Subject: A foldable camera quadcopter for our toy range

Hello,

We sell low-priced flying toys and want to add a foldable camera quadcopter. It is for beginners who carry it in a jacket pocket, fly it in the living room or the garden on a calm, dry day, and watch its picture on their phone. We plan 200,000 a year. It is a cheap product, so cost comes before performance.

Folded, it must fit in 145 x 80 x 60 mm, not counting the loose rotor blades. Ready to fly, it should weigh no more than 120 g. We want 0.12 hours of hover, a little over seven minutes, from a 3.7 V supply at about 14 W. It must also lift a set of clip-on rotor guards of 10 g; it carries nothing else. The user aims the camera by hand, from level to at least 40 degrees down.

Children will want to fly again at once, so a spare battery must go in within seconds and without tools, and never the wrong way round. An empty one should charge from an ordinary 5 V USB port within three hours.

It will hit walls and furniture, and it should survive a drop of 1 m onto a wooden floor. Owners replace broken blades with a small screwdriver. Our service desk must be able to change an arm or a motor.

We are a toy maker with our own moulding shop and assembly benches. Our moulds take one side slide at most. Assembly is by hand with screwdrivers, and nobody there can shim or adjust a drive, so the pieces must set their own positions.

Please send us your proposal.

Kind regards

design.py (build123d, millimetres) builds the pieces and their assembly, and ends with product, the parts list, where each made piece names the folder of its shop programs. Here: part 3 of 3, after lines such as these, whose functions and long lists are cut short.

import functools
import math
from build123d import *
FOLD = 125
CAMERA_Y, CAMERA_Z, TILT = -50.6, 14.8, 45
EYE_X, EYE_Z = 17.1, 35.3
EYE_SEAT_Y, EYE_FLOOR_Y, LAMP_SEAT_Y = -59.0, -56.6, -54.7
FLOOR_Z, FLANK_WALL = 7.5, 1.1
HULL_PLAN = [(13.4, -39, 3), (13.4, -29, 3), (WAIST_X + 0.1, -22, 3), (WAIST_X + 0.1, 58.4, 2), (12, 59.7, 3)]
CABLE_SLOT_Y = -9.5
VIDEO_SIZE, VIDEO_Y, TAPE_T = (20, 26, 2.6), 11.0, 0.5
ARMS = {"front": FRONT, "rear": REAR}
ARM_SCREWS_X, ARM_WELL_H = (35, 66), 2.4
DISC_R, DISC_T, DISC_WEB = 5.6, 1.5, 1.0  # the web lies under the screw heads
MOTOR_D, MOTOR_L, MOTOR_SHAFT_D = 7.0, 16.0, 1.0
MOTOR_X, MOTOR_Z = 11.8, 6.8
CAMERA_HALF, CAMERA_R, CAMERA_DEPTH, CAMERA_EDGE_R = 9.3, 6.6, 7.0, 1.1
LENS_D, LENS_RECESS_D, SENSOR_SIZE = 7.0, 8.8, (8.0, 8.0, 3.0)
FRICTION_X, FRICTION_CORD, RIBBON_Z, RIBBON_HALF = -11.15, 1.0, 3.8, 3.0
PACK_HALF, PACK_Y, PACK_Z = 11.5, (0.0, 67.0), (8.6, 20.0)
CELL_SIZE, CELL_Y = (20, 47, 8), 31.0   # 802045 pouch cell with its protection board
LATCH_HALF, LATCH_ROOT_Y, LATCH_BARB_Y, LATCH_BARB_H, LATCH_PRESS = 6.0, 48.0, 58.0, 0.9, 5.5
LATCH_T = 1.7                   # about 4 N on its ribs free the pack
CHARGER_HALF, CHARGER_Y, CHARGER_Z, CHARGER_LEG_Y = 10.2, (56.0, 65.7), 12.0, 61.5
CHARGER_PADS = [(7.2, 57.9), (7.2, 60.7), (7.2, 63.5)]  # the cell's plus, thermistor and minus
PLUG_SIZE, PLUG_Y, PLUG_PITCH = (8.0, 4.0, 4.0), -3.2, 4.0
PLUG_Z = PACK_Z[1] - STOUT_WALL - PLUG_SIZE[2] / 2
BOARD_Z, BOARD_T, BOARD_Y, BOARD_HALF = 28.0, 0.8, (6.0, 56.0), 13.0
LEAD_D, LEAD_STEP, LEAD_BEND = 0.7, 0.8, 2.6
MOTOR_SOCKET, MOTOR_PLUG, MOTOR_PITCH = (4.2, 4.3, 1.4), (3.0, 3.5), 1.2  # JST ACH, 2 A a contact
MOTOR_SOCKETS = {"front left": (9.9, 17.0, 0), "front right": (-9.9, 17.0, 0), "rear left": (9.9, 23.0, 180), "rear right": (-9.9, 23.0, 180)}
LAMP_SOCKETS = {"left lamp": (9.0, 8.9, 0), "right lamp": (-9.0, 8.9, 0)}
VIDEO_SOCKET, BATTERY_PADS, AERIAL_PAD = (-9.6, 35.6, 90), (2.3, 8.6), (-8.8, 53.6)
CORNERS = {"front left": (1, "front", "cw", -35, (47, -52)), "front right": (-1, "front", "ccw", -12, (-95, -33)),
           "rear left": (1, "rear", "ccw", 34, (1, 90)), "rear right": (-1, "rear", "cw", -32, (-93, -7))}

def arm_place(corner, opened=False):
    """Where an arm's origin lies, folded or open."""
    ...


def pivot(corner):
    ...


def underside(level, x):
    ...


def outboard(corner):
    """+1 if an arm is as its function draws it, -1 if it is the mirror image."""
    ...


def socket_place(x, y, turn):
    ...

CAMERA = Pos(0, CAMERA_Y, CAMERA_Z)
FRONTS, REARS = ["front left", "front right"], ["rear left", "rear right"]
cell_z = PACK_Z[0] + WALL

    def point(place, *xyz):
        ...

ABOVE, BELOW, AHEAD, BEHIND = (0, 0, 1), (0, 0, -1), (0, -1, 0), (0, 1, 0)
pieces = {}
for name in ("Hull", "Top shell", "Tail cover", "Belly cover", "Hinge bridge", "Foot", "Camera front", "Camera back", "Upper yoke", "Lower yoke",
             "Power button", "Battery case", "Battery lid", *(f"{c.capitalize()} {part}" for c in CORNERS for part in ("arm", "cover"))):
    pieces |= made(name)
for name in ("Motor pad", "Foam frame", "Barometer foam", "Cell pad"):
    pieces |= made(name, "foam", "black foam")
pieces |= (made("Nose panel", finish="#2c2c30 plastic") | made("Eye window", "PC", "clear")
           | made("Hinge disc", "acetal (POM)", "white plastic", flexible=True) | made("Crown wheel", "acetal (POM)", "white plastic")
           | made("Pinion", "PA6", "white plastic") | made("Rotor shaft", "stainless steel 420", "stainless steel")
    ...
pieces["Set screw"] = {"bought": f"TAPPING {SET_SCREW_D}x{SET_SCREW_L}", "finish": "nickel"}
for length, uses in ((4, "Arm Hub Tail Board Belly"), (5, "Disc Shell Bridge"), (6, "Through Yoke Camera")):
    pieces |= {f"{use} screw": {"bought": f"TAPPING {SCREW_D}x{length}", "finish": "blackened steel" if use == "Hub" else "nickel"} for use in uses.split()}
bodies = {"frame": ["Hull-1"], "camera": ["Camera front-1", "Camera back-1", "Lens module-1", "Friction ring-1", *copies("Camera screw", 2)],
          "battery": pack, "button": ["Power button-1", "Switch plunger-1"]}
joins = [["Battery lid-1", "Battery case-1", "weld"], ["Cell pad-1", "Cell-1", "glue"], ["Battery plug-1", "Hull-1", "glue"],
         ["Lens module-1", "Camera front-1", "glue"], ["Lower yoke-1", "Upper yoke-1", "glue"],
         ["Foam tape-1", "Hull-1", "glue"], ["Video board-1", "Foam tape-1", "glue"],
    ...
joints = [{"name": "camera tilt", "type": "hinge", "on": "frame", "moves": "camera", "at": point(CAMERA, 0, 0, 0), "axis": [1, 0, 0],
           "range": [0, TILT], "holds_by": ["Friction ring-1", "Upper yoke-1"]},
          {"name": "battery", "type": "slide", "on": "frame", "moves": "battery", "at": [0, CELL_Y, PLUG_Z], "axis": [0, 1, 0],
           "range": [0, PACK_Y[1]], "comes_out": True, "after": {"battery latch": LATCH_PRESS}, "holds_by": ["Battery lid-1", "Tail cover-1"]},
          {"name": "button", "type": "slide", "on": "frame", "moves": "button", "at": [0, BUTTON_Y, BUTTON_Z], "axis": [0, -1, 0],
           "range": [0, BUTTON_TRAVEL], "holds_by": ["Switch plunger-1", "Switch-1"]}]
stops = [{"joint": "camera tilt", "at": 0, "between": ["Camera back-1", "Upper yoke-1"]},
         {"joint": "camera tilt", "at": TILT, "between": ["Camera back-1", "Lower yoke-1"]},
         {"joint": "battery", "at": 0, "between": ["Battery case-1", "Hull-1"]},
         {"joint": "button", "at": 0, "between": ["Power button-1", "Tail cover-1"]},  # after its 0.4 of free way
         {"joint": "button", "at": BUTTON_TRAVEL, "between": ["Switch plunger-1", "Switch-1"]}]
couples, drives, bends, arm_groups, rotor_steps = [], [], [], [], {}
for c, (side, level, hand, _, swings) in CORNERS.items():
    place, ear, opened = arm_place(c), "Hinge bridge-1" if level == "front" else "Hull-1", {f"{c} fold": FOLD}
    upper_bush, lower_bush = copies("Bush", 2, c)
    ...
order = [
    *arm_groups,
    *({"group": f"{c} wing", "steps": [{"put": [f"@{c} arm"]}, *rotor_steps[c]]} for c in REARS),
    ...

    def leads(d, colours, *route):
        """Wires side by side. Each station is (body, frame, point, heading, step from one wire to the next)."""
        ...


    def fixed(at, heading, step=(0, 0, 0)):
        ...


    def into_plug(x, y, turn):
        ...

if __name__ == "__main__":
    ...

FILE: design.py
    def motor_leads(c):
        """From the end cap, past the screw bosses, up the journal, and over to the board; plus goes to pin 1 of each socket."""
        s, level, hand = CORNERS[c][:3]
        arm_x, arm_y = ARMS[level]["pivot"]
        (x, y, top), low = pivot(c), ARMS[level]["root_top"] - 2.3
        arm_y *= outboard(c)
        along = lambda x, y, z, gap, heading=(1, 0, 0): (f"{c} arm", arm_place(c), (x, y, z), heading, (0, outboard(c) * gap, 0))
        route = [along(MOTOR_X + MOTOR_L, 0, MOTOR_Z, 3),
                 *(along(screw, 0, max(MOTOR_Z, underside(level, screw) + 4.1), 5.5) for screw in ARM_SCREWS_X),
                 along(arm_x - LEAD_BEND, arm_y, low, LEAD_STEP), along(arm_x, arm_y, low + LEAD_BEND, LEAD_STEP, ABOVE)]
        inward, forward = (-s * LEAD_STEP, 0, 0), (0, -LEAD_STEP, 0)
        if level == "front":
            route += [fixed((x, y, top + DISC_WEB), ABOVE, forward), fixed((x - 3 * s, y, top + 4), (-s, 0, 0), forward),
                      fixed((7 * s, y + 12, top + 3), BEHIND, inward), fixed((9.5 * s, 8, top + 3), BEHIND, inward)]
        else:
            route += [fixed((x, y, top + 0.2), ABOVE, forward), fixed((x - LEAD_BEND * s, y, top + 0.2 + LEAD_BEND), (-s, 0, 0), forward),
                      fixed((18.5 * s, y - 2, top + 0.2 + LEAD_BEND), (-s, -0.6, 0), forward), fixed((15 * s, y - 4.3, 22), ABOVE, forward),
                      fixed((15 * s, y - 4.3, BOARD_Z + 4), ABOVE, inward), fixed((12.5 * s, 32.5, BOARD_Z + 10), (-0.5 * s, -1, 0), inward)]
        frame, mouth, z = socket_place(*MOTOR_SOCKETS[c]), -MOTOR_PLUG[1] / 2, MOTOR_SOCKET[2] / 2 + 0.15
        poles = (-MOTOR_PITCH * outboard(c), 0, 0)
        route += [("frame", frame, (0, mouth - 0.4 - LEAD_BEND, z + LEAD_BEND), BELOW, poles), ("frame", frame, (0, mouth, z), BEHIND, poles)]
        return leads(LEAD_D, (("red", "blue") if hand == "ccw" else ("white", "black"))[::-outboard(c)], *route)

    def charging_lead(k, colour):
        """From the cell's protection board, back over the cell, and down to its pad."""
        (x, y), lane, z, end = CHARGER_PADS[k], LATCH_HALF + 1.2 + 0.65 * k, cell_z + CELL_SIZE[2] + 0.7, CELL_Y - CELL_SIZE[1] / 2
        route = [((lane, end, z - 4), AHEAD), ((lane, end - 2, z - 2), ABOVE), ((lane, end, z), BEHIND), ((lane, y - 2.2, z), BEHIND),
                 ((lane, y, z - 2.2), BELOW), ((x, y, CHARGER_Z + BOARD_T), BELOW)]
        return leads(0.6, (colour,), *(("battery", Location(), at, heading, (0, 0, 0)) for at, heading in route))

    # Rails. The cell gives 3.7 V, 3.7 A in hover and 6.5 A at full throttle, through the battery plug and two 24 AWG leads to J1.
    # From it, Q5 switches 3.7 V, 0.35 A for the lamps, the video module and U1; U1 gives 3.0 V, 30 mA to controller, radio, sensors and U6.
    # Motors: front left Q1 and J2, front right Q2 and J3, rear left Q3 and J4, rear right Q4 and J5; each takes 1.55 A at full throttle, through
    # a 2 A plug and a 28 AWG pair in its arm's journal. A blocked motor would take 4.2 A: all four return through the shunt R7, on which the
    # controller reads each motor's pulses in turn, through the amplifier U6 at 0.25 V an ampere. It ramps the starts, and cuts the motors
    # when one takes over 2 A for 0.2 s. Pin 1 is plus on all four motor sockets.
    # The crown wheels lie under their pinions: clockwise motors (red and blue) drive the anticlockwise rotors, front right and rear left,
    # and anticlockwise motors (white and black) the other two.
    # Lamps: Q7, J6 and J7. Video module: three wires from J8; the lens module hangs on its ribbon.
    # Inertial sensor and barometer are on the board. The stop is a radio command, or the power button: on either the controller turns
    # off Q1 to Q4, whose gates are pulled down when it has no power. The cell's protection board is the fuse against a short circuit.
    # Charging: 5 V from the pack's USB socket; the charging board gives 4.2 V, 0.25 A, and reads the cell's thermistor, on three 30 AWG leads.
    pad_x, pad_y = BATTERY_PADS
    board_top, video_y, video_z = BOARD_Z + BOARD_T, VIDEO_Y - VIDEO_SIZE[1] / 2, FLOOR_Z - TAPE_T - 0.8
    poles, three, ribbon_y = (PLUG_PITCH, 0, 0), (-LEAD_STEP, 0, 0), HULL_PLAN[0][1] - 1.2
    cables = [
        *(wire for c in CORNERS for wire in motor_leads(c)),
        *(wire for s, name in ((1, "left lamp"), (-1, "right lamp")) for wire in leads(
            LEAD_D, ("red", "black"), fixed((s * EYE_X, LAMP_SEAT_Y + 5, EYE_Z), BEHIND, (2.5, 0, 0)), fixed((12.5 * s, -44.5, EYE_Z), (-s, 0.8, 0), (0.6, 0.7 * s, 0)),
            fixed((7 * s, -30, 34), BEHIND, (LEAD_STEP, 0, 0)), fixed((7 * s, -12, 34), BEHIND, (LEAD_STEP, 0, 0)),
            fixed((8 * s, 4, BOARD_Z + 10), BEHIND, (LEAD_STEP, 0, 0)), into_plug(*LAMP_SOCKETS[name]))),
        *leads(1.3, ("red", "black"), fixed((0, PLUG_Y - PLUG_SIZE[1] / 2, PLUG_Z), AHEAD, poles), fixed((0, -12, 23.5), ABOVE, poles),
               fixed((0, -5, board_top + 5.7), BEHIND, poles), fixed((0, pad_y - 5.7, board_top + 5.7), BEHIND, (2 * pad_x, 0, 0)),
               fixed((0, pad_y, board_top), BELOW, (2 * pad_x, 0, 0))),
        *leads(1.3, ("red", "black"), *(("battery", Location(), (0, CELL_Y - CELL_SIZE[1] / 2 - back, PLUG_Z), AHEAD, poles) for back in (0, 1.5))),
        *(wire for k, colour in enumerate(("red", "yellow", "black")) for wire in charging_lead(k, colour)),
        *leads(LEAD_D, ("red", "black", "yellow"), fixed((0, video_y, video_z), AHEAD, three), fixed((0, CABLE_SLOT_Y + 3, video_z), AHEAD, three),
               fixed((0, CABLE_SLOT_Y + 0.5, video_z + 2.5), ABOVE, three), fixed((0, CABLE_SLOT_Y + 0.5, 33), ABOVE, three), fixed((-1, 0, 42), BEHIND, three),
               fixed((-6, 28, 42), (-0.3, 1, 0), three), into_plug(*VIDEO_SOCKET)),
        *leads(0.3, ("orange",), *(("camera", CAMERA, (0, back, RIBBON_Z), BEHIND, (0, 0, 0)) for back in (SENSOR_SIZE[2] / 2, CAMERA_R - 0.6)),
               fixed((0, ribbon_y - 1.5, CAMERA_Z + 9), BEHIND), fixed((0, ribbon_y, CAMERA_Z + 7.5), BELOW), fixed((0, ribbon_y, FLOOR_Z + 0.5), BELOW),
               fixed((0, ribbon_y + 2.6, video_z - 0.8), BEHIND), fixed((0, video_y, video_z - 0.8), BEHIND)),
        *leads(0.6, ("white",), fixed((*AERIAL_PAD, board_top), ABOVE), fixed((*AERIAL_PAD, 37), ABOVE),  # the aerial, a quarter wave with a free end
               fixed((AERIAL_PAD[0], AERIAL_PAD[1] - 8, 45), AHEAD), fixed((AERIAL_PAD[0], AERIAL_PAD[1] - 18, 45), AHEAD))]

    straight = {f"{c} blade {k + 1}": -swing for c in CORNERS for k, swing in enumerate(CORNERS[c][4])}
    spun = lambda turns: {f"{c} rotor": 360 * turns * (1 if CORNERS[c][2] == "ccw" else -1) for c in CORNERS}
    product = {
        "name": "Folding camera quadcopter", "yearly": 200000, "pieces": pieces, "bodies": bodies, "joins": joins, "joints": joints, "stops": stops,
        "couples": couples, "drives": drives, "bends": bends, "cables": cables, "order": order, "balances": True,
        "limbs": [{"name": "battery latch", "of": "Battery lid-1", "at": [0, LATCH_ROOT_Y, PACK_Z[1] - LATCH_T / 2], "axis": [-1, 0, 0], "range": [0, LATCH_PRESS],
                   "box": [[-LATCH_HALF - 0.5, LATCH_ROOT_Y, PACK_Z[1] - 2], [LATCH_HALF + 0.5, PACK_Y[1] + 1, PACK_Z[1] + 2]]}],
        "tools": [{"on": "Lens module-1", "at": point(CAMERA, 0, -CAMERA_DEPTH, 0), "payload_kg": 0},
                  {"on": "Hull-1", "at": [0, CABLE_SLOT_Y, FLOOR_Z], "payload_kg": 0.01}],  # it carries no more than its rotor guards
        "show": [{"move": {f"{c} fold": FOLD for c in FRONTS}, "seconds": 1}, {"move": {f"{c} fold": FOLD for c in REARS}, "seconds": 1},
                 {"light": True, "seconds": 0.3}, {"move": {**straight, **spun(1)}, "seconds": 1},
                 {"move": {**spun(7), "camera tilt": TILT}, "seconds": 3, "steady": True}],
        "spec": {"grams": 95, "volts": 3.7, "watts": 14, "run_hours": 0.12},
    }
